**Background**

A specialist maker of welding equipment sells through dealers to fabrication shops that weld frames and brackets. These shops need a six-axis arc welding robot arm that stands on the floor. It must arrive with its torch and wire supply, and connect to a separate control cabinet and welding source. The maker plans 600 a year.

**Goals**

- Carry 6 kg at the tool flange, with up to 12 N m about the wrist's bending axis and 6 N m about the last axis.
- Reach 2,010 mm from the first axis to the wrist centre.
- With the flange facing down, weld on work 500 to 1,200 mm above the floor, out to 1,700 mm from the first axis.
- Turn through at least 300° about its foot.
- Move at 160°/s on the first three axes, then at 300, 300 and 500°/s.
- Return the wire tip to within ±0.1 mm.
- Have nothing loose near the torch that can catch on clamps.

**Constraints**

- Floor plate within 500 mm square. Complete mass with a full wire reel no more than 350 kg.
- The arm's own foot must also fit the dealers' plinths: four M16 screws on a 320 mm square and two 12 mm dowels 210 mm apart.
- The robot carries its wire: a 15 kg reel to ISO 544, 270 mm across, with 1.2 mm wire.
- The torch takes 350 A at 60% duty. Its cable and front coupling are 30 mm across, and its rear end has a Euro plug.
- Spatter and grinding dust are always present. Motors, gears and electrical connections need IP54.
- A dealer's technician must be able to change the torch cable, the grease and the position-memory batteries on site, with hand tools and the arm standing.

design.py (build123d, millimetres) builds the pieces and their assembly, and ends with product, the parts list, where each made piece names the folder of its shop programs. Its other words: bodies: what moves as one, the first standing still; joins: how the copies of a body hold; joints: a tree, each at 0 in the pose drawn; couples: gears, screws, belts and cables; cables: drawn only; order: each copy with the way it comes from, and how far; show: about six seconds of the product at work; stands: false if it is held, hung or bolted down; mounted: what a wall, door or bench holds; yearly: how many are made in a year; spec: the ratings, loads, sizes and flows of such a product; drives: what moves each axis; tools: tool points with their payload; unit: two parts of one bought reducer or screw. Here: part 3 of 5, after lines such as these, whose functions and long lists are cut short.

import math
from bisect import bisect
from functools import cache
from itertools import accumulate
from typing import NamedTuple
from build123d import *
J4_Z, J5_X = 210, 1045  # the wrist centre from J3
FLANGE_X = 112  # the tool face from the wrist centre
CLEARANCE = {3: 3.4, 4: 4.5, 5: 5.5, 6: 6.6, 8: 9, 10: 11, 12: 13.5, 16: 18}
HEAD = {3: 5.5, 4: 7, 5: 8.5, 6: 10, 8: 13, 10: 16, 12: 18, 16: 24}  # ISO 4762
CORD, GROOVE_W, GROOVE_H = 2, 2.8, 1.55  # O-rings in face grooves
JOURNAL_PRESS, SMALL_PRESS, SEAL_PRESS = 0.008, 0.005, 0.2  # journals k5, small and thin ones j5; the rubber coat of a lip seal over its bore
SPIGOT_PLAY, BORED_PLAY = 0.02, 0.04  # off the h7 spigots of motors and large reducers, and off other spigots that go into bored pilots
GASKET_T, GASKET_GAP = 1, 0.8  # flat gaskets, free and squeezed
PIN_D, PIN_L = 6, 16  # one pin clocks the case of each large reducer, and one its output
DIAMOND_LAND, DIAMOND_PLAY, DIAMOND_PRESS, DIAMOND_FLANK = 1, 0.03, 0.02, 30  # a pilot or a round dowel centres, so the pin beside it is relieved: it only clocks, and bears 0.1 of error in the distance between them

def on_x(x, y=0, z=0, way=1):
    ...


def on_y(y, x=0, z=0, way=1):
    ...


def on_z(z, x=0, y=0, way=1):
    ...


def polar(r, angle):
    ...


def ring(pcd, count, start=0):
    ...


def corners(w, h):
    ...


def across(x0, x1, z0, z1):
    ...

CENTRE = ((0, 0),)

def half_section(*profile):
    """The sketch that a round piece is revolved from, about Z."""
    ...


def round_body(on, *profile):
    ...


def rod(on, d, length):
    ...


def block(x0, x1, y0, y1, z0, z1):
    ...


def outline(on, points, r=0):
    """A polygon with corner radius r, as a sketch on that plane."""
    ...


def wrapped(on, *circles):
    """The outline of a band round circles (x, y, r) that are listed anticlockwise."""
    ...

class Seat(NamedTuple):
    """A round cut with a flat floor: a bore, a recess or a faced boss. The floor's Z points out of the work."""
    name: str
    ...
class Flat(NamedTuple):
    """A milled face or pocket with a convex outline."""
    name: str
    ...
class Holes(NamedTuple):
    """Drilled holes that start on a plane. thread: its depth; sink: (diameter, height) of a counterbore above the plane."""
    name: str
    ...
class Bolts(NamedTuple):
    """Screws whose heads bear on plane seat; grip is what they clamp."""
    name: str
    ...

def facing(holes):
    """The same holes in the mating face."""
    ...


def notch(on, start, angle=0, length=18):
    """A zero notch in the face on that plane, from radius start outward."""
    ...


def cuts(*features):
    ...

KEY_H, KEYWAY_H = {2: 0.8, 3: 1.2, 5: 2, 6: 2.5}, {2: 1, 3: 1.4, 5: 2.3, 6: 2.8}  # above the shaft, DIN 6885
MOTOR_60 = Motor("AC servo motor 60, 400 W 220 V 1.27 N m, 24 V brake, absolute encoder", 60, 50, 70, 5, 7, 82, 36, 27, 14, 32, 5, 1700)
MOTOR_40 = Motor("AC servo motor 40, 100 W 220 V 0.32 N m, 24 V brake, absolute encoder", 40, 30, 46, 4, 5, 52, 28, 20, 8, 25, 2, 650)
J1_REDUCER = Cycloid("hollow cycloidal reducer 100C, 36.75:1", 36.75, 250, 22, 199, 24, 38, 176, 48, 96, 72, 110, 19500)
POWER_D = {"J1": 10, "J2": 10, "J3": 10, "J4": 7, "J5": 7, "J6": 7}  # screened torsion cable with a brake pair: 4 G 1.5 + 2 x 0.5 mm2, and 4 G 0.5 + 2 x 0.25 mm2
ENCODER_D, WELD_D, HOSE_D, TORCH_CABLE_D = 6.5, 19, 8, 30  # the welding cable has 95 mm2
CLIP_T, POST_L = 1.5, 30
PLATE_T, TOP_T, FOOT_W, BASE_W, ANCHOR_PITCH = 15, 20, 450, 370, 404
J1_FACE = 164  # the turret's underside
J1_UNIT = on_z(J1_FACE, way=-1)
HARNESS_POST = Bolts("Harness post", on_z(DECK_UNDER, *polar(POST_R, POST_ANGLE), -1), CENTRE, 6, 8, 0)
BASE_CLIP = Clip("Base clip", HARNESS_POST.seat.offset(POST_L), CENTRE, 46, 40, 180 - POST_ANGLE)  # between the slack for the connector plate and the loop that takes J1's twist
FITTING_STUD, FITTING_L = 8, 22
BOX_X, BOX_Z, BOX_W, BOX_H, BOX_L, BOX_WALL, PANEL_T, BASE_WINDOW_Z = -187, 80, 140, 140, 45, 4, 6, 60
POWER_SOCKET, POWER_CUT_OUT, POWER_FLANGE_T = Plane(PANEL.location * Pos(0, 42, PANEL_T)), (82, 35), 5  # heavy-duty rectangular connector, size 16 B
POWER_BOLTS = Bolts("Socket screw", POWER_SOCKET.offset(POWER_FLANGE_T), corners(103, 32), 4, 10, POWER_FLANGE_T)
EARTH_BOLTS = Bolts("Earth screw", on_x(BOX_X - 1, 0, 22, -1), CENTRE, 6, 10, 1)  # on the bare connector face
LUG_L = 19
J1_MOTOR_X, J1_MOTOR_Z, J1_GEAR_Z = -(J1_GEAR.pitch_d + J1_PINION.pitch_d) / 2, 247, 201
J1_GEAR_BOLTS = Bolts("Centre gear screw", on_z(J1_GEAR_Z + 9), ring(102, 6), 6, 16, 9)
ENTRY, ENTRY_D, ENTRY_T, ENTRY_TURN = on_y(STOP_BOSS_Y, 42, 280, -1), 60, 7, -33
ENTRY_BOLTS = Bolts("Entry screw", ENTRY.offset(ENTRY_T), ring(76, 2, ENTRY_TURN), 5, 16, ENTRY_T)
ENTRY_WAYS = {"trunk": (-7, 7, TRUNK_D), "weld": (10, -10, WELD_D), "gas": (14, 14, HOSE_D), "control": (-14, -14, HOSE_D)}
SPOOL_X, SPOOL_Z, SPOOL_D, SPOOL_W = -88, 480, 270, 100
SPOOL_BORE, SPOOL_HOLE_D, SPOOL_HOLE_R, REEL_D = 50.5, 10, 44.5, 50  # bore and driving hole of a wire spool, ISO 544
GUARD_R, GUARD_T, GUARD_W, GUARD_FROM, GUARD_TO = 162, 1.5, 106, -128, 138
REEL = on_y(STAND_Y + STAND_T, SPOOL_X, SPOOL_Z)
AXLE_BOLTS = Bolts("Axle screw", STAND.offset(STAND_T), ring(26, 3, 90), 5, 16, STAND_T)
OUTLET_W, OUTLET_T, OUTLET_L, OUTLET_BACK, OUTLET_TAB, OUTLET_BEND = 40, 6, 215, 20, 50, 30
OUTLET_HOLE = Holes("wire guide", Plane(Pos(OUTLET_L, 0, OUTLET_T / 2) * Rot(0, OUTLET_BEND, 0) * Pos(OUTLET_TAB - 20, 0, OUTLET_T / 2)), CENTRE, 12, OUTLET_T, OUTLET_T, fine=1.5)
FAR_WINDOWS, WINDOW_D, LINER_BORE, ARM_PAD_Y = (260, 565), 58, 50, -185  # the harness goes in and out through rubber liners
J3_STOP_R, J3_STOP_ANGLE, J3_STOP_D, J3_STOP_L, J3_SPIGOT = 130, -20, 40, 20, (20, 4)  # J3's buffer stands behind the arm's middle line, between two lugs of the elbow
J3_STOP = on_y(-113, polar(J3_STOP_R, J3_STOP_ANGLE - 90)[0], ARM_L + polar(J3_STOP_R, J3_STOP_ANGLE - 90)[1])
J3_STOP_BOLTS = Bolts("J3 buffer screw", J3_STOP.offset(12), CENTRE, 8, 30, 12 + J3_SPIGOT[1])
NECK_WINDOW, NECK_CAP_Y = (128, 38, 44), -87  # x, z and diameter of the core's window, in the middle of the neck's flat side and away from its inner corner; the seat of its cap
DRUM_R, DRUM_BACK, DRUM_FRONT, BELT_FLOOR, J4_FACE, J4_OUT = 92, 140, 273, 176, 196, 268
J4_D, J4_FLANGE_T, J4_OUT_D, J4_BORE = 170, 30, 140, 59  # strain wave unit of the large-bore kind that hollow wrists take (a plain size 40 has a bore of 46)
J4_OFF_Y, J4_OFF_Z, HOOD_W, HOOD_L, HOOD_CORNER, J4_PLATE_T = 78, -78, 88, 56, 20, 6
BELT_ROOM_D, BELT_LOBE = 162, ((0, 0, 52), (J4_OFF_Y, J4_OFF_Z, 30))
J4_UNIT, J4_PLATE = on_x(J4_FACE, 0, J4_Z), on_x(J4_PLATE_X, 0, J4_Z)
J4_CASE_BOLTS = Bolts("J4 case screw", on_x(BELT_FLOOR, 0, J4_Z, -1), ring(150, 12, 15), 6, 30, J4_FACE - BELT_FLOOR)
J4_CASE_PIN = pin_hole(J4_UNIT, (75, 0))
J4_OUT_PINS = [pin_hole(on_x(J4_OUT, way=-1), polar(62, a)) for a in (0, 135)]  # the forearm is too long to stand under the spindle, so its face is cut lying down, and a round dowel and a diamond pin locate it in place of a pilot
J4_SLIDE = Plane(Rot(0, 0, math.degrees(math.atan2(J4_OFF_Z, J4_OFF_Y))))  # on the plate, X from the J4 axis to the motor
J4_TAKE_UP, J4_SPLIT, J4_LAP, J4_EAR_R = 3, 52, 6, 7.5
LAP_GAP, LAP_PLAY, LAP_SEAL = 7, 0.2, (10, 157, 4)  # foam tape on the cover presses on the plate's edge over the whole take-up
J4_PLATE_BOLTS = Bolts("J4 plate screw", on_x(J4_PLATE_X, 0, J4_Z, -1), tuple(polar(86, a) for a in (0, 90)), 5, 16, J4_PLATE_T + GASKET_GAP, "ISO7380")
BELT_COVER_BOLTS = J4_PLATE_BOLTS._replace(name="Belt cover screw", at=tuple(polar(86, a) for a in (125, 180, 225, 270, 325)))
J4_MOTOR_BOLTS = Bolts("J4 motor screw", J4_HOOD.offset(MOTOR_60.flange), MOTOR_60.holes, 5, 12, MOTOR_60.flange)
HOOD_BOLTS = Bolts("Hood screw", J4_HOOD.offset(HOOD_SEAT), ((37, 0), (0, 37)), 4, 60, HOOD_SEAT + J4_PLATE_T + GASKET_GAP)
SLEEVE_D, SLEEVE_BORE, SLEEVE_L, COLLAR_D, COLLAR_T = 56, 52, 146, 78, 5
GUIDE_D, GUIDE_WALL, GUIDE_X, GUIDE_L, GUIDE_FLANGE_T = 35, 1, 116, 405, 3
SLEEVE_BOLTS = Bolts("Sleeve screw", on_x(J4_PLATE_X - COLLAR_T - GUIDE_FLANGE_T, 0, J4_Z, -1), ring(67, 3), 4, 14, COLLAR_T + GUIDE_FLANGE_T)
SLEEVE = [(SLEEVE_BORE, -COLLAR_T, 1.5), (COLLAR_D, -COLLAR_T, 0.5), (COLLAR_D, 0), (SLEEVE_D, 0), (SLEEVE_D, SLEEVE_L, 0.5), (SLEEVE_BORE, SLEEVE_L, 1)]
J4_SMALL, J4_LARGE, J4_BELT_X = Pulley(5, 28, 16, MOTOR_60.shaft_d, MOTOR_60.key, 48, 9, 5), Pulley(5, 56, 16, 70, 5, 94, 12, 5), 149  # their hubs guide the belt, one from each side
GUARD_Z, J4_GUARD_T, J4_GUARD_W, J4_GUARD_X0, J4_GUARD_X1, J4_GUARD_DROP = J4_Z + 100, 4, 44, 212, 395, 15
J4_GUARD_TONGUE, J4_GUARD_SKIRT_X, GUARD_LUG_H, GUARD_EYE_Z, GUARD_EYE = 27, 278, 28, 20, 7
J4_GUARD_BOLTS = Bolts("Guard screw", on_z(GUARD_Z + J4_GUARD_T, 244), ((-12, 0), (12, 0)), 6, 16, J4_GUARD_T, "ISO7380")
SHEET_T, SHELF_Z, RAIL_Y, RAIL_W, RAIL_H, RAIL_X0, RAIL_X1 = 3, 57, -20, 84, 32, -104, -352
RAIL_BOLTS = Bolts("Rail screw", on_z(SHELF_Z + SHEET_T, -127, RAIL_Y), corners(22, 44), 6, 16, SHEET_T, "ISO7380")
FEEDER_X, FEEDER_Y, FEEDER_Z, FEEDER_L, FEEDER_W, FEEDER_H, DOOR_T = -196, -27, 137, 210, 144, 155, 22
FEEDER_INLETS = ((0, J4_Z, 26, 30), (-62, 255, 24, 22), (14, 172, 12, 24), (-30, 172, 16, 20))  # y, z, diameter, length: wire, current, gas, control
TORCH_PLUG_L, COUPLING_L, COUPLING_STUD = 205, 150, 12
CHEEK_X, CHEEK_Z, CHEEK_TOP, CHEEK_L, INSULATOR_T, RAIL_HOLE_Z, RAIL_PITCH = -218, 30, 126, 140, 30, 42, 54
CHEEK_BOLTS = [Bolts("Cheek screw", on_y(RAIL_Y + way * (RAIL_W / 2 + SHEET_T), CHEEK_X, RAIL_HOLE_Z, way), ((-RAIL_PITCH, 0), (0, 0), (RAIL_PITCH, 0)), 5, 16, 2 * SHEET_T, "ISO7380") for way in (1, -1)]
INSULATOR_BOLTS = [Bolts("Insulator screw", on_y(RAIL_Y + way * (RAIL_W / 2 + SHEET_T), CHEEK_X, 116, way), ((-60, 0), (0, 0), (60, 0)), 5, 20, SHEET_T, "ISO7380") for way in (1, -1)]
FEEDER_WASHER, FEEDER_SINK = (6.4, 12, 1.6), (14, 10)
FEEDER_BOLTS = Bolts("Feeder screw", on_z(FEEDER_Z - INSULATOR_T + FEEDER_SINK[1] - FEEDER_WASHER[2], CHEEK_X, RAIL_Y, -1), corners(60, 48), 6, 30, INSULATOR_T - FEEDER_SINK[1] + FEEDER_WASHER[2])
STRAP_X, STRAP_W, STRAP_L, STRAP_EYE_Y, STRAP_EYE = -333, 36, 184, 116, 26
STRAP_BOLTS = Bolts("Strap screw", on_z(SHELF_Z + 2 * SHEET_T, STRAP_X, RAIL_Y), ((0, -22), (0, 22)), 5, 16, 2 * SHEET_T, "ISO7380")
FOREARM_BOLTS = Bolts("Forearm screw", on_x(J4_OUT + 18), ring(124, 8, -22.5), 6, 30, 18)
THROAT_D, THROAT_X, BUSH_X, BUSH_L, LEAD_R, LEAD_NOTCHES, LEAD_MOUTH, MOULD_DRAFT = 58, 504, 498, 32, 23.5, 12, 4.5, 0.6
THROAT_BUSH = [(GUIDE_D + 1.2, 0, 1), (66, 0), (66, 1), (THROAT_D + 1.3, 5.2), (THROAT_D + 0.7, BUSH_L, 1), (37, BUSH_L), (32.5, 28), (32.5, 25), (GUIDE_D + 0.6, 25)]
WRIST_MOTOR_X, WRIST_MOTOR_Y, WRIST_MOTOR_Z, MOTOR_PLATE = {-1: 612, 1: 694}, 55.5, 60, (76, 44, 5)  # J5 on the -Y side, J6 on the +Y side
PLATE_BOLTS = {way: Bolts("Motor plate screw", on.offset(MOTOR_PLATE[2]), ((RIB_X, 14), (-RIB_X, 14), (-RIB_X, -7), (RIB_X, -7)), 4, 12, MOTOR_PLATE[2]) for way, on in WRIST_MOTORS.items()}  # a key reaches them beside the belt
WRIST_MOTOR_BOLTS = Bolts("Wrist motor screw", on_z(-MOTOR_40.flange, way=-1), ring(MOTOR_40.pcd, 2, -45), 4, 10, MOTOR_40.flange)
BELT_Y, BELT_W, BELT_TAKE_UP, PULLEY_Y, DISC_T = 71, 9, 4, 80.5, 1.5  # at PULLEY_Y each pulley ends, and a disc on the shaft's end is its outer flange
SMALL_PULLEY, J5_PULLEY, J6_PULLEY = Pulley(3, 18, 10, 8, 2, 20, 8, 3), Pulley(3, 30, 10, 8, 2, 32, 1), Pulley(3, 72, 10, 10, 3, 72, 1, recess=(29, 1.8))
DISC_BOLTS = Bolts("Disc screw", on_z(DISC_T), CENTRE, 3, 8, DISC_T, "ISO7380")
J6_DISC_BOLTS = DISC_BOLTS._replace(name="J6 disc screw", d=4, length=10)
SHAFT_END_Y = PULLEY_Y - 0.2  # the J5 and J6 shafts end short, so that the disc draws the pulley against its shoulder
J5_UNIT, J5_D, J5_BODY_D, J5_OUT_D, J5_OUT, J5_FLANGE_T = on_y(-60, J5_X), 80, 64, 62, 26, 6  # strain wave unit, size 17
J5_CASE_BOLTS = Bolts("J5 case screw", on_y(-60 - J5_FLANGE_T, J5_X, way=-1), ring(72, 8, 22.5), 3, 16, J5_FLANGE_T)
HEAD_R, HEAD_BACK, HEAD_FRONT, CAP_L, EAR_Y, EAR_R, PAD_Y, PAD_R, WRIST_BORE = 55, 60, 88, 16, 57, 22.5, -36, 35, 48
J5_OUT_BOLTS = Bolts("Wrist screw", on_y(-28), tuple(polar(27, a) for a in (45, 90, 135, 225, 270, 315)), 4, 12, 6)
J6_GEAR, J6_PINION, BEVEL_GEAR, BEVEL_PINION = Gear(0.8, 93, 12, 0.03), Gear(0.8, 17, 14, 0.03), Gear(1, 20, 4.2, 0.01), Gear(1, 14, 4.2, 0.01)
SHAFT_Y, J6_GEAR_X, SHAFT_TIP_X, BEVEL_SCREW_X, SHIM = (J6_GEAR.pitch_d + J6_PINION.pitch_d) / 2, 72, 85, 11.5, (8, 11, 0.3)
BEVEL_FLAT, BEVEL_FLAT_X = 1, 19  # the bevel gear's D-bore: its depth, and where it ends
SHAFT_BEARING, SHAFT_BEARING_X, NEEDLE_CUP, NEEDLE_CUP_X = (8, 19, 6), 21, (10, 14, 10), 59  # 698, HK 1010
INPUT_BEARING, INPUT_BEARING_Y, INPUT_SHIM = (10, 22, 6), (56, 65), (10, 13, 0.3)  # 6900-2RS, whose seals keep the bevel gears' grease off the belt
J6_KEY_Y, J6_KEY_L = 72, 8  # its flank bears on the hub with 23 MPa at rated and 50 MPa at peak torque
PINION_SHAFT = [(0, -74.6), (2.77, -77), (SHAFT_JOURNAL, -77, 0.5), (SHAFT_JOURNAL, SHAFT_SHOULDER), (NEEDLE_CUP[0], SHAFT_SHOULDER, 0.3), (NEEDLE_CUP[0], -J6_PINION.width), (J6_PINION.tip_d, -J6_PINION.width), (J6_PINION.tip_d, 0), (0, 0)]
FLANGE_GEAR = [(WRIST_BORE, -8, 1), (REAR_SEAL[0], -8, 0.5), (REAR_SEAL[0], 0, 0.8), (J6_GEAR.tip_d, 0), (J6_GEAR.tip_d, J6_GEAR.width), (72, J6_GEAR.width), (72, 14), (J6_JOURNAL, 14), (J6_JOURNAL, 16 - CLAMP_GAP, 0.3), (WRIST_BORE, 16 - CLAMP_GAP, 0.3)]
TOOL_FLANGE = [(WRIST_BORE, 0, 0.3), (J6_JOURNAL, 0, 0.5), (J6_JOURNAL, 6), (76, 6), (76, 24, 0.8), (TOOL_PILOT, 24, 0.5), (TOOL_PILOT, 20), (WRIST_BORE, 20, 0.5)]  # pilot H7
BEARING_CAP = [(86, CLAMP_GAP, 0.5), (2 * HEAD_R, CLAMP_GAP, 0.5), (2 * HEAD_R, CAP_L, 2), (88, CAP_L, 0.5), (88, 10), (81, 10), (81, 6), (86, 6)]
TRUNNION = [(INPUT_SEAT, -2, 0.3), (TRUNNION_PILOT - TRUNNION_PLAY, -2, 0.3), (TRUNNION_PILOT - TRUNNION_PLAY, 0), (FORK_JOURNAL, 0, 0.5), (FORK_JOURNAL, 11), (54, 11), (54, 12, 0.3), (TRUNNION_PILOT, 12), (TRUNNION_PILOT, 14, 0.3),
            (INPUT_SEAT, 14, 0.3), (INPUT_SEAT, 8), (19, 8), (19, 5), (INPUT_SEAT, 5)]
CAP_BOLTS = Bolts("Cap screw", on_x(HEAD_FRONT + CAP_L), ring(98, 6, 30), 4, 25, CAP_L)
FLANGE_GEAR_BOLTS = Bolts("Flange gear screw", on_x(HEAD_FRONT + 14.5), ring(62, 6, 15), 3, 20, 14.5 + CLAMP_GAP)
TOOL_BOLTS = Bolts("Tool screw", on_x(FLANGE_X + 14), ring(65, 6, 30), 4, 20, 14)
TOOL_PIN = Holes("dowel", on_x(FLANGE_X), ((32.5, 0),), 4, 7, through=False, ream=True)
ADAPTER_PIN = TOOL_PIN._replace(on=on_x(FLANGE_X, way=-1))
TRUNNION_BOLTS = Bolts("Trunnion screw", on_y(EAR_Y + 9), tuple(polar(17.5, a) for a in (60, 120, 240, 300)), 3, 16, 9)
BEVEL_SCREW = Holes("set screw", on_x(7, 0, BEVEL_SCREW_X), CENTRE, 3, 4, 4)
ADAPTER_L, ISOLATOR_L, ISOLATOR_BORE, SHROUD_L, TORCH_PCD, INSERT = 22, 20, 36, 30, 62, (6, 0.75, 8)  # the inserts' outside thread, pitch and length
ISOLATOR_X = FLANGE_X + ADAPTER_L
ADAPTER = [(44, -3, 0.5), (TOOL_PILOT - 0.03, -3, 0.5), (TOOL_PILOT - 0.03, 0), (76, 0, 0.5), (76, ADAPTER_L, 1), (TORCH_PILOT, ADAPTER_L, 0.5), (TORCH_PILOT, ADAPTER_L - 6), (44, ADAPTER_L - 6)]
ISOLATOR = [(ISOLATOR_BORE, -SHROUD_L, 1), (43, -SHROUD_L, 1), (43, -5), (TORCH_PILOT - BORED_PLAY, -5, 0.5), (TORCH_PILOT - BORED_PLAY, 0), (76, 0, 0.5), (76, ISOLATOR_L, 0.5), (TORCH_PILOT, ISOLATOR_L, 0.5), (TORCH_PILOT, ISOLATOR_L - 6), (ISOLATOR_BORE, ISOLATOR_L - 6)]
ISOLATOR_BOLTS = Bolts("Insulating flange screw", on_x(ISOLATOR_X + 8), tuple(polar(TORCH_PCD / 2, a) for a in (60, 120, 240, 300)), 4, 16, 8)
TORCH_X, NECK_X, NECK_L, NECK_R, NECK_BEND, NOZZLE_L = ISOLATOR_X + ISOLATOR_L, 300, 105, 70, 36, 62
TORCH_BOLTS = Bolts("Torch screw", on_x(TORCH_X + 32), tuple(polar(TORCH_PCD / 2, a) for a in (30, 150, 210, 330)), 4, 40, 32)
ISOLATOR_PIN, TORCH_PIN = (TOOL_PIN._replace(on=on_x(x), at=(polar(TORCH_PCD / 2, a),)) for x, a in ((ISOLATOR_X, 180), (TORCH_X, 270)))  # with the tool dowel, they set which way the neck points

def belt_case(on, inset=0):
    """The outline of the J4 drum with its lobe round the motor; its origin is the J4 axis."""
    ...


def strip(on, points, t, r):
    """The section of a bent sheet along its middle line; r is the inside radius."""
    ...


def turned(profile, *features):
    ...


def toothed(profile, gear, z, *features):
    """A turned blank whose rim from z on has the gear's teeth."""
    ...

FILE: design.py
def make_conduit_arm():
    tab = polar(OUTLET_TAB, -OUTLET_BEND)
    with BuildPart() as part:
        extrude(strip(Plane.XZ, ((-OUTLET_BACK, OUTLET_T / 2), (OUTLET_L, OUTLET_T / 2), (OUTLET_L + tab[0], OUTLET_T / 2 + tab[1])), OUTLET_T, OUTLET_T), OUTLET_W / 2, both=True)
        add(block(-OUTLET_BACK, OUTLET_BACK, 0, GUARD_W / 2, 0, OUTLET_T))  # the leg that stands on the spoke
        add(cuts(OUTLET_HOLE), mode=Mode.SUBTRACT)
    return part.part


J4_PLATE_SLOTS = [b.clear(start=b.grip - GASKET_GAP - J4_PLATE_T, depth=J4_PLATE_T).within(J4_PLATE) for b in (J4_PLATE_BOLTS, HOOD_BOLTS)]
J4_PLATE_CUTS = dict(motor=J4_MOTOR_BOLTS.tapped(J4_PLATE_T).within(J4_PLATE), pilot=Seat("motor pilot", on_z(J4_PLATE_T + 0.5, J4_OFF_Y, J4_OFF_Z, -1), MOTOR_60.pilot, J4_PLATE_T + 0.5, 0.5),
                     lap=Flat("half lap", Plane(J4_SLIDE.location * Pos(0, 0, J4_PLATE_T / 2) * Rot(180, 0, 0)), across(J4_SPLIT - 12, J4_SPLIT + 2, -DRUM_R, DRUM_R), 0, J4_PLATE_T / 2))
BELT_COVER_CUTS = dict(screws=BELT_COVER_BOLTS.clear(depth=J4_PLATE_T).within(J4_PLATE), sleeve=SLEEVE_BOLTS.tapped(J4_PLATE_T).within(J4_PLATE), bore=Seat("sleeve bore", on_z(-0.5), SLEEVE_D + 0.1, J4_PLATE_T + 0.5),
                       lap=Flat("half lap", J4_SLIDE.offset(J4_PLATE_T / 2 - LAP_PLAY), across(J4_SPLIT - J4_LAP - LAP_GAP, J4_SPLIT + 6, -DRUM_R, DRUM_R), 0, J4_PLATE_T / 2 + LAP_PLAY))


def j4_plate_outline():
    with BuildSketch() as sketch:
        add(belt_case(Plane.XY))
        add(outline(J4_SLIDE, across(J4_SPLIT - J4_LAP, 200, -100, 100)), mode=Mode.INTERSECT)
        with Locations(*J4_PLATE_SLOTS[0].points()):
            Circle(J4_EAR_R)
        for holes in J4_PLATE_SLOTS:
            with Locations(*((p.X, p.Y) for p in holes.points())):
                SlotCenterToCenter(J4_TAKE_UP, holes.d, rotation=J4_SLIDE.location.orientation.Z, mode=Mode.SUBTRACT)
    return sketch.sketch


def make_j4_plate():
    with BuildPart() as part:
        extrude(j4_plate_outline(), J4_PLATE_T, dir=(0, 0, 1))
        add(cuts(*J4_PLATE_CUTS.values()), mode=Mode.SUBTRACT)
    return part.part


def belt_cover_outline():
    with BuildSketch() as sketch:
        Circle(DRUM_R - 1)
        add(outline(J4_SLIDE, across(-100, J4_SPLIT, -100, 100)), mode=Mode.INTERSECT)
    return sketch.sketch


def make_belt_cover():
    with BuildPart() as part:
        extrude(belt_cover_outline(), J4_PLATE_T)
        add(cuts(*BELT_COVER_CUTS.values()), mode=Mode.SUBTRACT)
    return part.part


def make_belt_gasket():
    with BuildPart() as part:
        with BuildSketch():
            add(belt_case(Plane.XY))
            add(wrapped(Plane.XY, *BELT_LOBE), mode=Mode.SUBTRACT)
            Circle(BELT_ROOM_D / 2, mode=Mode.SUBTRACT)
            for holes in (*J4_PLATE_SLOTS, BELT_COVER_CUTS["screws"]):
                with Locations(*((p.X, p.Y) for p in holes.points())):
                    Circle(holes.d / 2, mode=Mode.SUBTRACT)
        extrude(amount=GASKET_T)
    return part.part


SLEEVE_HOLES = SLEEVE_BOLTS.clear(start=GUIDE_FLANGE_T).within(J4_PLATE)


def make_sleeve():
    return turned(SLEEVE, SLEEVE_HOLES)


def make_guide_tube():
    return tube(GUIDE_D - 2 * GUIDE_WALL, GUIDE_D, 0, GUIDE_L)


def make_guide_flange():
    with BuildPart() as part:
        with BuildSketch():
            Circle(COLLAR_D / 2)
            Circle(GUIDE_D / 2 + 0.1, mode=Mode.SUBTRACT)
            Rectangle(COLLAR_D, COLLAR_D, rotation=135, align=Align.MIN, mode=Mode.SUBTRACT)  # an open quarter for the wrist leads
            with Locations(*SLEEVE_BOLTS.at):
                Circle(CLEARANCE[SLEEVE_BOLTS.d] / 2, mode=Mode.SUBTRACT)
        extrude(amount=GUIDE_FLANGE_T)
    return part.part


def make_throat_bush():
    with BuildPart() as part:
        revolve(half_section(*THROAT_BUSH), Axis.Z)
        with BuildSketch():
            with PolarLocations(LEAD_R, LEAD_NOTCHES, 180 / LEAD_NOTCHES):
                Circle(POWER_D["J5"] / 2)
                Rectangle(12, LEAD_MOUTH, align=(Align.MIN, Align.CENTER))
        extrude(amount=BUSH_L, taper=-MOULD_DRAFT, mode=Mode.SUBTRACT)
    return part.part


def make_pulley(pulley):
    width, _, tip = pulley.groove
    with BuildSketch() as teeth:
        Circle(pulley.d / 2)
        with PolarLocations(pulley.groove_centre, pulley.teeth):
            Circle(width / 2, mode=Mode.SUBTRACT)
        fillet(teeth.vertices(), tip)
    with BuildPart() as part:
        revolve(half_section(*pulley.profile()), Axis.Z)
        with BuildSketch():
            Circle(pulley.d)
            add(teeth.sketch, mode=Mode.SUBTRACT)
        extrude(amount=pulley.width, mode=Mode.SUBTRACT)
        add(block(0, pulley.bore / 2 + KEYWAY_H[pulley.key], -pulley.key / 2, pulley.key / 2, 0, pulley.length), mode=Mode.SUBTRACT)
        if pulley.screw:
            add(cuts(pulley.screw_hole()), mode=Mode.SUBTRACT)
    return part.part


def make_j4_motor_pulley():
    return make_pulley(J4_SMALL)


def make_j4_pulley():
    return make_pulley(J4_LARGE)


def make_wrist_motor_pulley():
    return make_pulley(SMALL_PULLEY)


def make_j5_pulley():
    return make_pulley(J5_PULLEY)


def make_j6_pulley():
    return make_pulley(J6_PULLEY)


def make_disc(pulley, bolts=DISC_BOLTS):
    with BuildPart() as part:
        with BuildSketch():
            Circle(pulley.collar_d / 2)
            Circle(CLEARANCE[bolts.d] / 2, mode=Mode.SUBTRACT)
        extrude(amount=DISC_T)
    return part.part


def make_motor_pulley_disc():
    return make_disc(SMALL_PULLEY)


def make_j5_pulley_disc():
    return make_disc(J5_PULLEY)


def make_j6_pulley_disc():
    return make_disc(J6_PULLEY, J6_DISC_BOLTS)


J4_GUARD_HOLES = J4_GUARD_BOLTS.clear().within(on_z(GUARD_Z))


def make_j4_guard():
    half, t = (J4_GUARD_W - J4_GUARD_T) / 2, J4_GUARD_T
    with BuildPart() as part:
        extrude(strip(on_x(J4_GUARD_X0 + 3 * t), ((-half, -J4_GUARD_DROP), (-half, t / 2), (half, t / 2), (half, -J4_GUARD_DROP)), t, t), J4_GUARD_X1 - J4_GUARD_X0 - 3 * t, dir=(1, 0, 0))
        add([block(J4_GUARD_X0 - 1, J4_GUARD_SKIRT_X, *sorted((way * J4_GUARD_TONGUE / 2, way * J4_GUARD_W)), -30, 10) for way in (1, -1)], mode=Mode.SUBTRACT)
        extrude(strip(Plane.XZ, ((J4_GUARD_X0 + t / 2, GUARD_LUG_H), (J4_GUARD_X0 + t / 2, t / 2), (J4_GUARD_X0 + 3 * t, t / 2)), t, t), J4_GUARD_TONGUE / 2, both=True)  # lug
        add([*cuts(J4_GUARD_HOLES), rod(on_x(J4_GUARD_X0, 0, GUARD_EYE_Z), GUARD_EYE, t)], mode=Mode.SUBTRACT)
    return part.part


RAIL_TOP_HOLES = (RAIL_BOLTS.clear(), STRAP_BOLTS.clear(start=SHEET_T))
RAIL_SIDE_HOLES = [b._replace(at=(*b.at, (-2 * RAIL_PITCH, 0))).clear(start=SHEET_T) for b in CHEEK_BOLTS]  # with a spare place


def make_feeder_rail():
    half, top = (RAIL_W - SHEET_T) / 2, SHELF_Z + SHEET_T / 2
    with BuildPart() as part:
        extrude(strip(on_x(RAIL_X1, RAIL_Y), ((-half, SHELF_Z + SHEET_T - RAIL_H), (-half, top), (half, top), (half, SHELF_Z + SHEET_T - RAIL_H)), SHEET_T, SHEET_T), RAIL_X0 - RAIL_X1, dir=(1, 0, 0))
        add(cuts(*RAIL_TOP_HOLES, *RAIL_SIDE_HOLES), mode=Mode.SUBTRACT)
    return part.part


def make_feeder_cheek():
    with BuildPart() as part:
        with BuildSketch():
            with Locations((0, (CHEEK_Z + CHEEK_TOP) / 2)):
                RectangleRounded(CHEEK_L, CHEEK_TOP - CHEEK_Z, 4)
            for bolts in (CHEEK_BOLTS[0], INSULATOR_BOLTS[0]):
                with Locations(*((x, bolts.seat.origin.Z) for x, _ in bolts.at)):
                    Circle(CLEARANCE[bolts.d] / 2, mode=Mode.SUBTRACT)
        extrude(amount=SHEET_T)
    return part.part


INSULATOR = on_z(FEEDER_Z - INSULATOR_T, CHEEK_X, RAIL_Y)
INSULATOR_HOLES = [h.within(INSULATOR) for h in (FEEDER_BOLTS.clear(start=FEEDER_WASHER[2])._replace(sink=FEEDER_SINK), *(bolts.tapped() for bolts in INSULATOR_BOLTS))]


def make_insulator():
    with BuildPart() as part:
        Box(CHEEK_L, RAIL_W, INSULATOR_T, align=(Align.CENTER, Align.CENTER, Align.MIN))
        add(cuts(*INSULATOR_HOLES), mode=Mode.SUBTRACT)
    return part.part


def make_cable_strap():
    with BuildPart() as part:
        with BuildSketch():
            with Locations((0, (STRAP_L - RAIL_W) / 2)):
                RectangleRounded(STRAP_W, STRAP_L, 5)
            with Locations(*STRAP_BOLTS.at):
                Circle(CLEARANCE[STRAP_BOLTS.d] / 2, mode=Mode.SUBTRACT)
            with Locations((0, STRAP_EYE_Y)):
                Circle(STRAP_EYE / 2, mode=Mode.SUBTRACT)
        extrude(amount=SHEET_T)
    return part.part


MOTOR_PLATE_TAPPED = WRIST_MOTOR_BOLTS.tapped(MOTOR_PLATE[2])


def make_motor_plate():
    with BuildPart() as part:
        with BuildSketch():
            RectangleRounded(*MOTOR_PLATE[:2], 6)
            Circle(MOTOR_40.pilot / 2 + 0.1, mode=Mode.SUBTRACT)
            with Locations(*PLATE_BOLTS[1].at):
                SlotCenterToCenter(BELT_TAKE_UP, CLEARANCE[4], mode=Mode.SUBTRACT)
        extrude(amount=MOTOR_PLATE[2])
        add(cuts(MOTOR_PLATE_TAPPED), mode=Mode.SUBTRACT)
    return part.part


TRUNNION_HOLES = TRUNNION_BOLTS.clear(sink=3).within(on_y(EAR_Y))
FLANGE_GEAR_HOLES = FLANGE_GEAR_BOLTS.tapped().within(on_x(J6_GEAR_X))
TOOL_FLANGE_HOLES = [h.within(on_x(HEAD_FRONT)) for h in (FLANGE_GEAR_BOLTS.clear(sink=9.5, depth=FLANGE_GEAR_BOLTS.seat.origin.X - HEAD_FRONT), TOOL_BOLTS.tapped(), TOOL_PIN)]
BEARING_CAP_HOLES = CAP_BOLTS.clear().within(on_x(HEAD_FRONT))
TOOL_FLANGE_NOTCH, BEARING_CAP_NOTCH = notch(on_z(FLANGE_X - HEAD_FRONT), 34, 180), notch(on_z(CAP_L), 47, 180)
ADAPTER_HOLES = [h.within(on_x(FLANGE_X)) for h in (TOOL_BOLTS.clear(sink=8), ISOLATOR_BOLTS.tapped(), ISOLATOR_PIN, ADAPTER_PIN)]
INSERT_HOLES = Holes("inserts", on_x(TORCH_X), TORCH_BOLTS.at, INSERT[0], INSERT[2] + 3.5, INSERT[2] + 1.5, False, fine=INSERT[1])
ISOLATOR_HOLES = [h.within(on_x(ISOLATOR_X)) for h in (ISOLATOR_BOLTS.clear(sink=ISOLATOR_L - ISOLATOR_BOLTS.grip), INSERT_HOLES, TORCH_PIN, facing(ISOLATOR_PIN))]
SHAFT_FLAT = Flat("driving flat", on_x(SHAFT_BEARING[0] / 2 - BEVEL_FLAT, 0, BEVEL_FLAT_X - SHAFT_TIP_X - 7), corners(12, 14), 0, 2)


def make_trunnion():
    return turned(TRUNNION, TRUNNION_HOLES)


def make_pinion_shaft():
    return toothed(PINION_SHAFT, J6_PINION, -J6_PINION.width, SHAFT_FLAT)


def make_flange_gear():
    return toothed(FLANGE_GEAR, J6_GEAR, 0, FLANGE_GEAR_HOLES)


def make_tool_flange():
    return turned(TOOL_FLANGE, *TOOL_FLANGE_HOLES, TOOL_FLANGE_NOTCH)


def make_bearing_cap():
    return turned(BEARING_CAP, BEARING_CAP_HOLES, BEARING_CAP_NOTCH)


def make_torch_adapter():
    return turned(ADAPTER, *ADAPTER_HOLES)


def make_insulating_flange():
    return turned(ISOLATOR, *ISOLATOR_HOLES)


# ---------------------------------------------------------------- Bought parts
def tube(bore, outside, z0, z1):
    return turned([(bore, z0), (outside, z0), (outside, z1), (bore, z1)])


@cache
def make_screw(kind, d, length):
    key = {3: 2.5, 4: 3, 5: 4, 6: 5, 8: 6, 10: 8, 12: 10, 16: 14}[d]
    dome = {3: 5.7, 4: 7.6, 5: 9.5, 6: 10.5, 8: 14}.get(d)
    head, top, key = {"ISO4762": ([(HEAD[d], 0), (HEAD[d], d, d / 10), (0, d)], d, key), "ISO4026": ([(d, 0), (0, 0)], 0, d / 2),
                      "ISO7380": ([(dome, 0), (dome, 0.1 * d), (1.35 * d, 0.38 * d), (0.9 * d, 0.55 * d), (0, 0.55 * d)], 0.55 * d, 0.62 * d)}[kind]
    with BuildPart() as part:
        revolve(half_section((0, -length), (d, -length, min(0.12 * d, 0.6)), (d, 0), *head), Axis.Z)
        with BuildSketch(Plane.XY.offset(top)):
            RegularPolygon(key / 2, 6, major_radius=False)
        extrude(amount=-min(0.5 * d, 0.45 * (top or length)), mode=Mode.SUBTRACT)
    return part.part


def fastened(frame, bolts):
    return [frame * place * make_screw(bolts.kind, bolts.d, bolts.length) for place in bolts.places()]


def make_nut(d, flats, height, collar=0):
    with BuildPart() as part:
        with BuildSketch():
            RegularPolygon(flats / 2, 6, major_radius=False)
        extrude(amount=height)
        if collar:
            revolve(half_section((0, height), (flats - 0.5, height), (flats - 0.5, height + collar, 0.5), (0, height + collar)), Axis.Z)
        Cylinder(d / 2, 4 * height, mode=Mode.SUBTRACT)
    return part.part


def nuts_on(frame, bolts):
    """ISO 7040 M5."""
    return [frame * place * Pos(0, 0, -bolts.grip) * Rot(180, 0, 0) * make_nut(bolts.d, 8, 4.7, 1.5) for place in bolts.places()]


POST_THREAD = BASE_CLIP.bolts.tapped().within(HARNESS_POST.seat)


def make_harness_post():
    with BuildPart() as part:
        with BuildSketch():
            RegularPolygon(5, 6, major_radius=False)
        extrude(amount=POST_L)
        revolve(half_section((0, -HARNESS_POST.length), (HARNESS_POST.d, -HARNESS_POST.length, 0.6), (HARNESS_POST.d, 0), (0, 0)), Axis.Z)
        add(cuts(POST_THREAD), mode=Mode.SUBTRACT)
    return part.part


def make_earth_lug():
    with BuildPart() as part:
        with BuildSketch():
            Circle(5.5)
            Rectangle(11, 4.6, align=(Align.MAX, Align.CENTER))
            Circle(3.25, mode=Mode.SUBTRACT)
        extrude(amount=EARTH_BOLTS.grip)
        add(rod(on_x(-10, 0, 2.5, -1), 4.8, LUG_L - 10))
    return part.part


def make_anchor():
    # A wedge anchor's stud, washer and nut, without its 120 mm in the concrete
    with BuildPart() as part:
        revolve(half_section((0, 0), (16, 0), (16, PLATE_T), (30, PLATE_T), (30, PLATE_T + 3), (16, PLATE_T + 3), (16, PLATE_T + 26, 1), (0, PLATE_T + 26)), Axis.Z)
        with BuildSketch(Plane.XY.offset(PLATE_T + 3)):
            RegularPolygon(12, 6, major_radius=False)
        extrude(amount=14)
    return part.part


def make_dowel(d, length):
    return turned([(0, 0), (d, 0, d / 10), (d, length, d / 10), (0, length)])


DIAMOND_HEAD, DIAMOND_SHANK, DIAMOND_LEAD = PIN_D - DIAMOND_PLAY, PIN_D + DIAMOND_PRESS, 0.6
DIAMOND_PIN = [(0, 0), (DIAMOND_SHANK, 0, DIAMOND_LEAD), (DIAMOND_SHANK, PIN_L / 2), (DIAMOND_HEAD, PIN_L / 2), (DIAMOND_HEAD, PIN_L, DIAMOND_LEAD), (0, PIN_L)]
DIAMOND_WAIST = DIAMOND_LAND + DIAMOND_HEAD * math.tan(math.radians(DIAMOND_FLANK))
DIAMOND = [(x * DIAMOND_WAIST, y * DIAMOND_WAIST / math.tan(math.radians(DIAMOND_FLANK))) for x, y in ring(1, 4)]


def make_diamond_pin():
    """Its round half is pressed in with X toward what centres the joint, so that the two lands stand across that line."""
    with BuildPart() as part:
        revolve(half_section(*DIAMOND_PIN), Axis.Z)
        with BuildSketch(Plane.XY.offset(PIN_L / 2)):
            Circle(PIN_D)
            Polygon(*DIAMOND, align=None, mode=Mode.SUBTRACT)
        extrude(amount=PIN_L / 2, mode=Mode.SUBTRACT)
    return part.part


def make_inner_ring(bore, outside, width, share=0.325):
    return tube(bore, bore + share * (outside - bore), 0, width)


def make_outer_ring(bore, outside, width, share=0.325):
    return tube(bore + share * (outside - bore) + 0.2, outside, 0, width)


def make_lip_seal(bore, outside, width):
    wall = (outside - bore) / 2
    return turned([(bore + wall, 0), (outside + SEAL_PRESS, 0), (outside + SEAL_PRESS, width), (bore, width), (bore, 0.7 * width), (bore + wall, 0.6 * width)])


def make_v_ring():
    """V-55A, 7 wide as fitted. Its bore is stretched onto the sleeve, and its lip runs on the face at z = 0."""
    d, bore = SLEEVE_D, SLEEVE_D - 1.5
    return turned([(bore, 2), (d, 2), (d + 10, -0.3), (d + 11, 0.7), (d + 3, 2.8), (d + 10, 3.2), (d + 6, 7), (bore, 7)])


def make_lap_seal():
    with BuildPart() as part:
        Box(*LAP_SEAL, align=(Align.CENTER, Align.CENTER, Align.MIN))
    return part.part


def make_o_ring(bore):
    with BuildPart() as part:
        Torus((bore + CORD) / 2, CORD / 2)
    return part.part


def groove(bore, z, way):
    """The round body of an O-ring's groove in a face at z, which sinks along way."""
    inner, outer = bore + CORD - GROOVE_W, bore + CORD + GROOVE_W
    return round_body(Plane.XY, (inner, z), (outer, z), (outer, z + way * GROOVE_H), (inner, z + way * GROOVE_H))


def make_buffer(d, height, stud):
    return turned([(0, -stud - 0.5), (stud, -stud - 0.5, 0.6), (stud, 0), (d, 0), (d - 2, height, 1.5), (0, height)])


def make_j3_buffer():
    d = J3_SPIGOT[0] - BORED_PLAY
    return turned([(0, -J3_SPIGOT[1]), (d, -J3_SPIGOT[1], 0.5), (d, 0), (J3_STOP_D, 0, 1), (J3_STOP_D, J3_STOP_L, 1.5), (0, J3_STOP_L)], J3_STOP_BOLTS.clear(sink=8).within(J3_STOP))


def make_liner():
    d = WINDOW_D + 0.5
    return turned([(LINER_BORE, -10, 2), (d, -10, 0.8), (d, 0), (d + 5, 0), (d + 5, 1.5), (LINER_BORE, 1.5, 2)])


def make_cable_entry():
    with BuildPart() as part:
        with BuildSketch():
            Circle(ENTRY_D / 2 + 4)
            SlotCenterToCenter(math.dist(*ENTRY_BOLTS.at), 14, rotation=ENTRY_TURN)
            with Locations(*ENTRY_BOLTS.at):
                Circle(CLEARANCE[ENTRY_BOLTS.d] / 2, mode=Mode.SUBTRACT)
        extrude(amount=ENTRY_T)
        revolve(half_section((0, -8), (ENTRY_D - 0.3, -8, 0.8), (ENTRY_D - 0.3, 0), (0, 0)), Axis.Z)
        add([rod(on_z(-9, u, v), d, 20) for u, v, d in ENTRY_WAYS.values()], mode=Mode.SUBTRACT)
    return part.part

def make_hose_fitting():
    with BuildPart() as part:
        revolve(half_section((5, -FITTING_STUD), (8, -FITTING_STUD, 0.6), (8, 0), (13, 0), (13, FITTING_L, 1), (HOSE_D, FITTING_L), (HOSE_D, 6), (5, 6)), Axis.Z)
        with BuildSketch():
            RegularPolygon(7, 6, major_radius=False)
            Circle(2.5, mode=Mode.SUBTRACT)
        extrude(amount=5)
    return part.part


def make_power_socket():
    """Bulkhead housing with its insert."""
    with BuildPart() as part:
        with BuildSketch():
            RectangleRounded(113, 43, 5)
            with Locations(*POWER_BOLTS.at):
                Circle(CLEARANCE[POWER_BOLTS.d] / 2, mode=Mode.SUBTRACT)
        extrude(amount=POWER_FLANGE_T)
        extrude(outline(Plane.XY, corners(93, 43), 5), 29)
        extrude(outline(on_z(29), corners(85, 35), 2), -17, mode=Mode.SUBTRACT)
        extrude(outline(Plane.XY, corners(POWER_CUT_OUT[0] - 2, POWER_CUT_OUT[1] - 1), 2), -PANEL_T - 6)
    return part.part


def make_core_cap():
    d = NECK_WINDOW[2] + 0.5
    return turned([(0, -6), (d, -6, 0.8), (d, 0), (d + 5, 0), (d + 5, 2), (0, 2)])


def make_end_cap():
    d = 22 + SEAL_PRESS
    return turned([(0, 0), (d, 0, 0.3), (d, 4, 0.3), (18, 4), (18, 1.5), (0, 1.5)])


def make_grommet(bore, hole, wall):
    """Its conical lip is pushed through the wall."""
    return turned([(bore, -3, 0.5), (hole - 1, -3), (hole + 1.6, 0), (hole, 0), (hole, wall), (hole + 5, wall), (hole + 5, wall + 2, 1), (bore, wall + 2, 0.5)])


def make_socket(d, length, way=0):
    with BuildPart() as part:
        revolve(half_section((0, -PANEL_T - 6), (d, -PANEL_T - 6, 0.6), (d, 0), (d + 1, 0), (d + 1, length, 1), (d - 5, length), (d - 5, 8), (0, 8)), Axis.Z)
        with BuildSketch():
            RegularPolygon(d / 2 + 2, 6, major_radius=False)
        extrude(amount=4)
        if way:
            Cylinder(way / 2, 2 * length, mode=Mode.SUBTRACT)
    return part.part


def make_conduit_coupling():
    """With its long bend protector."""
    with BuildPart() as part:
        revolve(half_section((3, -COUPLING_STUD), (12, -COUPLING_STUD, 0.6), (12, 0), (15, 0), (15, 18), (22, 19), (22, 50), (14, COUPLING_L), (3, COUPLING_L)), Axis.Z)
        with BuildSketch():
            RegularPolygon(9.5, 6, major_radius=False)
        extrude(amount=6)
    return part.part


def make_cable_clip(clip):
    """Its screw stands at the origin."""
    bore, reach = clip.bore, clip.reach
    with BuildPart() as part:
        with BuildSketch(Plane.XZ):
            with Locations((-reach, bore / 2 + CLIP_T)):
                Circle(bore / 2 + CLIP_T)
                Circle(bore / 2, mode=Mode.SUBTRACT)
            Polygon((-reach, 0), (8, 0), (8, CLIP_T), (-reach, CLIP_T), align=None)
        extrude(amount=7.5, both=True)
        Cylinder(CLEARANCE[6] / 2, 6, mode=Mode.SUBTRACT)
    return part.part


def motor_ring_bore(motor):
    return motor.pilot + 2


def make_stator(motor):
    """Flange, pilot, frame and winding."""
    waist, spigot = motor.pcd - HEAD[motor.bolt] - 2, {130: 5, 40: 2.5}.get(motor.frame, 3)
    with BuildPart() as part:
        with BuildSketch():
            Rectangle(motor.frame, motor.frame)
            Circle(motor.pcd / 2 + 1.2 * motor.bolt, mode=Mode.INTERSECT)
            with Locations(*motor.holes):
                Circle(CLEARANCE[motor.bolt] / 2, mode=Mode.SUBTRACT)
        extrude(amount=-motor.flange)
        with BuildSketch(Plane.XY.offset(-motor.flange)):
            Rectangle(motor.frame - 1, motor.frame - 1)
            Rectangle(waist, waist, rotation=45, mode=Mode.INTERSECT)
            with PolarLocations(motor.frame / 2, 4):
                Rectangle(motor.frame / 25, motor.frame / 6, mode=Mode.SUBTRACT)
        extrude(amount=motor.flange - motor.stator)
        revolve(half_section((0, 0), (motor.pilot - SPIGOT_PLAY, 0), (motor.pilot - SPIGOT_PLAY, spigot, 0.4), (0, spigot)), Axis.Z)
        add([rod(on_z(-motor.stator), motor.shaft_d + 0.1, motor.stator + 10), rod(on_z(6 - motor.stator), motor.frame / 2 + 1, motor.stator - motor.flange - 8)], mode=Mode.SUBTRACT)
        if motor.sealed:
            add(groove(motor_ring_bore(motor), 0, -1), mode=Mode.SUBTRACT)
    return part.part


def shaft_screw(motor):
    return Bolts("Shaft screw", on_z(motor.shaft_l + 8), CENTRE, 6, 20, 8) if motor.sealed else DISC_BOLTS._replace(seat=DISC_BOLTS.seat.offset(motor.shaft_l))


def make_rotor(motor):
    """Shaft and magnets, with the key fitted."""
    tail, d = -motor.stator - motor.brake - motor.encoder / 3, motor.shaft_d
    with BuildPart() as part:
        revolve(half_section((0, tail), (d, tail), (d, 6.2 - motor.stator), (motor.frame / 2, 6.2 - motor.stator), (motor.frame / 2, -motor.flange - 2.2), (d, -motor.flange - 2.2), (d, motor.shaft_l, 0.5), (0, motor.shaft_l)), Axis.Z)
        add(block(0, d / 2 + KEY_H[motor.key], -motor.key / 2, motor.key / 2, 10 if motor.sealed else 7, motor.shaft_l - 2))
        add(cuts(shaft_screw(motor).tapped()), mode=Mode.SUBTRACT)
    return part.part


def plug_on(at, motor, d):
    """A socket with its plug, from the housing out to where the cable leaves."""
    return round_body(on_x(0, 0, at.Z), (0, motor.shaft_d), (d, motor.shaft_d), (d, at.X - 0.7 * d), (1.15 * d, at.X - 0.7 * d), (1.15 * d, at.X - 0.25 * d), (0.7 * d, at.X), (0, at.X))


def make_brake(motor):
    z0, z1, d = -motor.stator - motor.brake, -motor.stator, round(0.9 * motor.frame)
    with BuildPart() as part:
        revolve(half_section((motor.shaft_d + 0.1, z0), (d, z0, d / 30), (d, z1 - 5), (d + 2, z1 - 5), (d + 2, z1), (motor.shaft_d + 0.1, z1)), Axis.Z)
        add(plug_on(motor.terminals()[0], motor, round(motor.frame / 5)))
        if motor.sealed:
            add([rod(on_z(z0 - 2, *p), motor.bolt - 1, 5) for p in ring(0.8 * motor.frame, 4, 45)])  # tie screws
    return part.part


def make_encoder(motor):
    z1 = -motor.stator - motor.brake
    z0, d, room = z1 - motor.encoder, round(min(0.85 * motor.frame, 0.45 * motor.frame + 22)), z1 - motor.encoder / 3 - 1
    with BuildPart() as part:
        revolve(half_section((0, z0), (d - 4, z0, d / 20), (d, z1), (motor.shaft_d + 0.1, z1), (motor.shaft_d + 0.1, room), (0, room)), Axis.Z)
        add(plug_on(motor.terminals()[1], motor, round(motor.frame / 6)))
        if motor.sealed:  # the seam of the cap, and its screws
            add(round_body(on_z(z1 - 5), (d - 3, 0), (d + 1, 0), (d + 1, 1), (d - 3, 1)), mode=Mode.SUBTRACT)
            add([rod(on_z(z0 - 1.5, *p), 5, 3) for p in ring(0.7 * d, 4, 45)])
    return part.part


def reducer_rings(unit):
    """The bores of the O-rings under the case's flange and on the carrier's face."""
    return unit.body_d + 2, unit.ring


def race(unit):
    """Bore and outside of the two main bearings."""
    return unit.body_d - 30, unit.body_d - 10


def make_reducer_case(unit, bolts, pin):
    outside, spigot = race(unit)[1], unit.body_d - SPIGOT_PLAY
    with BuildPart() as part:
        revolve(half_section((outside, -unit.back), (spigot, -unit.back, 1), (spigot, 0), (unit.flange_d, 0, 0.5), (unit.flange_d, unit.flange_t, 0.5), (unit.body_d, unit.flange_t), (unit.body_d, unit.front, 1),
                             (outside, unit.front), (outside, unit.front - 12), (outside - 12, unit.front - 12), (outside - 12, 12 - unit.back), (outside, 12 - unit.back)), Axis.Z)
        add([groove(reducer_rings(unit)[0], 0, 1), *cuts(*(holes.within(pin.on) for holes in (bolts.clear(), facing(pin))))], mode=Mode.SUBTRACT)
    return part.part


def make_main_bearing(unit):
    return tube(*race(unit), 0, 12)


def make_reducer_carrier(unit, holes):
    inside, way, spigot = race(unit)[0] - 0.1, unit.input_d + 0.2, unit.out_d - SPIGOT_PLAY
    hollow = [(unit.ring - 6, unit.out), (unit.ring - 6, unit.out - 2), (unit.bore, unit.out - 2), (unit.bore, 14), (way, 14)] if unit.bore else [(way, unit.out)]
    with BuildPart() as part:
        revolve(half_section((way, -unit.back), (inside, -unit.back), (inside, unit.front + 0.5), (spigot, unit.front + 0.5), (spigot, unit.out, 0.5), *hollow), Axis.Z)
        add([groove(reducer_rings(unit)[1], unit.out, -1), *cuts(*holes)], mode=Mode.SUBTRACT)
    return part.part


def make_input_gear(unit, motor, gap):
    """It sits on the motor's keyed shaft; gap is from the motor's flange to the case's."""
    end = gap + unit.front - 5
    with BuildPart() as part:
        revolve(half_section((motor.shaft_d, 7, 0.5), (unit.input_d, 7, 0.5), (unit.input_d, end, 0.5), (0, end), (0, motor.shaft_l), (motor.shaft_d, motor.shaft_l)), Axis.Z)
        add([block(0, motor.shaft_d / 2 + KEYWAY_H[motor.key], -motor.key / 2, motor.key / 2, 6, motor.shaft_l), *cuts(shaft_screw(motor).clear(sink=end))], mode=Mode.SUBTRACT)
    return part.part


J1_INPUT_HOLES = J1_GEAR_BOLTS.tapped(10).within(J1_UNIT)


def make_j1_input():
    seat = J1_FACE - J1_GEAR_Z
    return turned([(72, seat - 4), (80, seat - 4, 0.5), (80, seat), (118, seat), (118, seat + 10), (J1_REDUCER.input_d, seat + 10), (J1_REDUCER.input_d, 13.5), (72, 13.5)], J1_INPUT_HOLES)


J4_SPLINE_HOLES, J4_OUT_HOLES = J4_CASE_BOLTS.tapped().within(J4_UNIT), FOREARM_BOLTS.tapped().within(on_x(J4_FACE))
J5_OUT_HOLES = J5_OUT_BOLTS.tapped(8).within(on_y(J5_UNIT.origin.Y))
J5_SHAFT_END = DISC_BOLTS._replace(seat=on_z(-PULLEY_Y - DISC_T - J5_UNIT.origin.Y, way=-1), grip=PULLEY_Y + DISC_T - SHAFT_END_Y).tapped()
J6_SHAFT_END = J6_DISC_BOLTS._replace(seat=on_z(PULLEY_Y + DISC_T - SHAFT_Y), grip=PULLEY_Y + DISC_T - SHAFT_END_Y).tapped()


def make_j4_flexspline():
    """With the outer ring of the crossed-roller bearing and the input cover."""
    return turned([(70.2, -16), (112, -16, 1), (112, 0), (J4_D - SPIGOT_PLAY, 0, 0.5), (J4_D - SPIGOT_PLAY, J4_FLANGE_T, 0.5), (130.2, J4_FLANGE_T), (130.2, 8), (103, 8), (103, 50), (101, 50), (101, 5), (70.2, 5)], J4_SPLINE_HOLES,
                  facing(J4_CASE_PIN).within(J4_UNIT))


def make_j4_circular_spline():
    out, spigot = J4_OUT - J4_FACE, J4_OUT_D - SPIGOT_PLAY
    return turned([(104, 8.5), (130, 8.5), (130, J4_FLANGE_T + 0.5), (spigot, J4_FLANGE_T + 0.5), (spigot, out, 0.5), (J4_BORE, out), (J4_BORE, out - 4), (70.2, out - 4), (70.2, 54), (104, 54)], J4_OUT_HOLES,
                  *(facing(pin).within(on_x(J4_FACE)) for pin in J4_OUT_PINS))


def make_j4_wave_generator():
    start = J4_BELT_X - J4_FACE
    with BuildPart() as part:
        revolve(half_section((J4_BORE, start, 0.5), (70, start, 0.5), (70, 32), (100.8, 32), (100.8, 48), (70, 48), (70, J4_OUT - J4_FACE - 5), (J4_BORE, J4_OUT - J4_FACE - 5)), Axis.Z)
        add(block(32, J4_LARGE.bore / 2 + KEY_H[J4_LARGE.key], -J4_LARGE.key / 2, J4_LARGE.key / 2, start + 2, start + J4_LARGE.length))  # key
    return part.part


def make_j5_circular_spline():
    """With the outer ring of the crossed-roller bearing and the input cover."""
    return turned([(10.1, -9), (36, -9, 1), (36, -J5_FLANGE_T), (J5_D, -J5_FLANGE_T, 0.5), (J5_D, 0), (J5_BODY_D - BORED_PLAY, 0), (J5_BODY_D - BORED_PLAY, 17, 0.5), (52.2, 17), (52.2, 7), (44.4, 7), (44.4, -2), (10.1, -2)], J5_CASE_BOLTS.clear().within(J5_UNIT))


def make_j5_flexspline():
    return turned([(43, -1), (44, -1), (44, 7.5), (52, 7.5), (52, 17.5), (J5_OUT_D - BORED_PLAY, 17.5), (J5_OUT_D - BORED_PLAY, J5_OUT, 0.5), (0, J5_OUT), (0, 12), (43, 12)], J5_OUT_HOLES)


def make_j5_wave_generator():
    end, shoulder = J5_SHAFT_END.on.origin.Z, J5_PULLEY.length - PULLEY_Y - J5_UNIT.origin.Y
    with BuildPart() as part:
        revolve(half_section((0, end), (J5_PULLEY.bore, end, 0.5), (J5_PULLEY.bore, shoulder), (10, shoulder), (10, -1), (42.8, -1), (42.8, 6), (0, 6)), Axis.Z)
        add(block(0, J5_PULLEY.bore / 2 + KEY_H[J5_PULLEY.key], -J5_PULLEY.key / 2, J5_PULLEY.key / 2, end + 1, shoulder - 1))  # key
        add(cuts(J5_SHAFT_END), mode=Mode.SUBTRACT)
    return part.part


def make_belt(small, large, span, width):
    # From a small pulley at the origin to a large one on +X. The teeth are left off
    band = lambda grow: wrapped(Plane.XY, (0, 0, small.d / 2 + grow), (span, 0, large.d / 2 + grow))
    with BuildPart() as part:
        extrude(band(0.4 * small.pitch).cut(band(0)), width, dir=(0, 0, 1))
    return part.part


def bevel_teeth(gear, mate):
    """Straight bevel teeth whose apex is the origin, with the heel toward +Z."""
    cone_angle = math.atan2(gear.teeth, mate.teeth)
    distance, virtual = gear.pitch_d / 2 / math.sin(cone_angle), gear.teeth / math.cos(cone_angle)
    spots = []
    for r, half in gear.flank(virtual):
        rise = r - gear.module * virtual / 2
        spots.append((math.tan(cone_angle + math.atan2(rise, distance)), half / math.cos(cone_angle)))
    rim = [(slope, 360 * k / gear.teeth + way * half) for k in range(gear.teeth) for way in (-1, 1) for slope, half in spots[::-way]]
    heel, toe = distance, distance - gear.width
    edge = lambda d, rise: (2 * (d * math.sin(cone_angle) + rise * math.cos(cone_angle)), d * math.cos(cone_angle) - rise * math.sin(cone_angle))
    front, back = edge(toe, -1.5 * gear.module), edge(heel, -2 * gear.module)
    blank = round_body(Plane.XY, (0, front[1]), front, edge(toe, 1.25 * gear.module), edge(heel, 1.25 * gear.module), back, (0, back[1]))
    return Solid.make_loft([Wire.make_polygon([(*polar(z * slope, turn), z) for slope, turn in rim]) for z in (1, 14)], ruled=True) & blank


def make_bevel_gear():
    with BuildPart() as part:
        add(bevel_teeth(BEVEL_GEAR, BEVEL_PINION))
        revolve(half_section((0, 7.5), (14, 7.5), (14, 19), (SHIM[1], 19), (SHIM[1], SHAFT_BEARING_X - SHIM[2]), (0, SHAFT_BEARING_X - SHIM[2])), Axis.Z)
        add([rod(Plane.XY, SHAFT_BEARING[0] + 0.01, 30).cut(block(SHAFT_BEARING[0] / 2 - BEVEL_FLAT, 6, -6, 6, 0, BEVEL_FLAT_X - 0.5)), *BEVEL_SCREW.solids()], mode=Mode.SUBTRACT)
    return part.part


J6_KEY = on_x(J6_PULLEY.bore / 2 + KEY_H[J6_PULLEY.key], 0, J6_KEY_Y - SHAFT_Y)


def make_j6_key():
    """DIN 6885 B, on the pinion's +X side."""
    with BuildPart() as part:
        with BuildSketch(J6_KEY):
            Rectangle(J6_PULLEY.key, J6_KEY_L, align=(Align.CENTER, Align.MIN))
        extrude(amount=-J6_PULLEY.key)
    return part.part


def make_bevel_pinion():
    """Sold on its shaft."""
    collar, seat, end, journal = INPUT_BEARING_Y[0] - INPUT_SHIM[2] - SHAFT_Y, INPUT_BEARING_Y[1] + INPUT_BEARING[2] - SHAFT_Y, SHAFT_END_Y - SHAFT_Y, INPUT_BEARING[0] + SMALL_PRESS
    with BuildPart() as part:
        add(bevel_teeth(BEVEL_PINION, BEVEL_GEAR))
        revolve(half_section((0, 10.8), (12.5, 10.8), (12.5, collar), (journal, collar), (journal, seat - 0.3), (J6_PULLEY.bore, seat), (J6_PULLEY.bore, end, 0.4), (0, end)), Axis.Z)
        with BuildSketch(J6_KEY):  # the keyway runs out at the shaft's end
            SlotCenterPoint((0, J6_KEY_L), (0, 0), J6_PULLEY.key)
        extrude(amount=-J6_PULLEY.key, mode=Mode.SUBTRACT)
        add(cuts(J6_SHAFT_END), mode=Mode.SUBTRACT)
    return part.part


def make_needle_cup():
    return tube(NEEDLE_CUP[0] + 0.03, NEEDLE_CUP[1] + 0.02, 0, NEEDLE_CUP[2])


AXLE_HOLES = AXLE_BOLTS.tapped().within(REEL)


def make_reel_axle():
    return turned([(0, 0), (38, 0), (38, 108), (44, 108), (44, 112), (24, 112), (22, 121, 1), (0, 121)], AXLE_HOLES)


def make_reel_sleeve():
    with BuildPart() as part:
        revolve(half_section((38.2, 0.5), (104, 0.5), (104, 5), (REEL_D, 5), (REEL_D, 117, 1), (44.5, 117), (44.5, 108), (38.2, 108)), Axis.Z)
        add(rod(on_z(4, 0, SPOOL_HOLE_R), SPOOL_HOLE_D - 0.5, 12))  # drive pin
    return part.part


def make_reel_nut():
    with BuildPart() as part:
        revolve(half_section((REEL_D, 0), (104, 0), (104, 4, 1), (74, 6), (70, 12, 2), (REEL_D, 12)), Axis.Z)
        with BuildSketch():
            with PolarLocations(42, 6):
                Rectangle(18, 5)
        extrude(amount=11)
        add(round_body(on_z(3, 0, -40), (0, 0), (23, 0), (23, 10, 1), (0, 10)))  # round button
    return part.part


def make_spool():
    with BuildPart() as part:
        revolve(half_section((SPOOL_BORE, 0), (SPOOL_D, 0), (SPOOL_D, 7), (140, 7), (140, SPOOL_W - 7), (SPOOL_D, SPOOL_W - 7), (SPOOL_D, SPOOL_W), (SPOOL_BORE, SPOOL_W)), Axis.Z)
        with BuildSketch(Plane.XY.offset(SPOOL_W)):
            Circle(SPOOL_D / 2 - 5)
            Circle(72, mode=Mode.SUBTRACT)
            with PolarLocations(100, 18):
                Rectangle(70, 3, mode=Mode.SUBTRACT)
        extrude(amount=-4, mode=Mode.SUBTRACT)
        add(rod(on_z(0, 0, SPOOL_HOLE_R), SPOOL_HOLE_D, 13), mode=Mode.SUBTRACT)
    return part.part


def make_wire():
    return tube(140, SPOOL_D - 18, 7, SPOOL_W - 7)


FEEDER_FRONT, FEEDER_SPLIT = FEEDER_X + FEEDER_L / 2, FEEDER_Y + FEEDER_W / 2 - DOOR_T
WIRE_INLET = Holes("wire inlet", on_x(FEEDER_X - FEEDER_L / 2 - FEEDER_INLETS[0][3], 0, J4_Z, -1), CENTRE, 12, 18, 15, False, fine=1.5)
EURO_SOCKET = Holes("Euro torch socket", on_x(FEEDER_FRONT, 0, J4_Z), CENTRE, 33, 14, 12, False, fine=2)
PLUG_BOLTS = Bolts("Plug screw", on_y(22, FEEDER_FRONT + 102, J4_Z), CENTRE, 6, 8, 0, "ISO7380")  # it holds the strain relief
PLUG_THREAD = PLUG_BOLTS.tapped().within(EURO_SOCKET.on)


def make_feeder():
    with BuildPart() as part:
        add(block(FEEDER_X - FEEDER_L / 2, FEEDER_FRONT, FEEDER_Y - FEEDER_W / 2, FEEDER_SPLIT, FEEDER_Z, FEEDER_Z + FEEDER_H))
        fillet(part.edges().filter_by(Axis.Y), 5)
        add([rod(on_x(FEEDER_X + x - 14, FEEDER_SPLIT - 40, FEEDER_Z + FEEDER_H), 9, 28) for x in (-58, 58)])  # hinges
        add([rod(on_x(FEEDER_X - FEEDER_L / 2, y, z, -1), d, length) for y, z, d, length in FEEDER_INLETS])
        add([block(FEEDER_X - 80, FEEDER_X + 80, FEEDER_SPLIT - 30, FEEDER_SPLIT, J4_Z - 50, J4_Z + 55), *cuts(FEEDER_BOLTS.tapped(), EURO_SOCKET, WIRE_INLET)], mode=Mode.SUBTRACT)
    return part.part
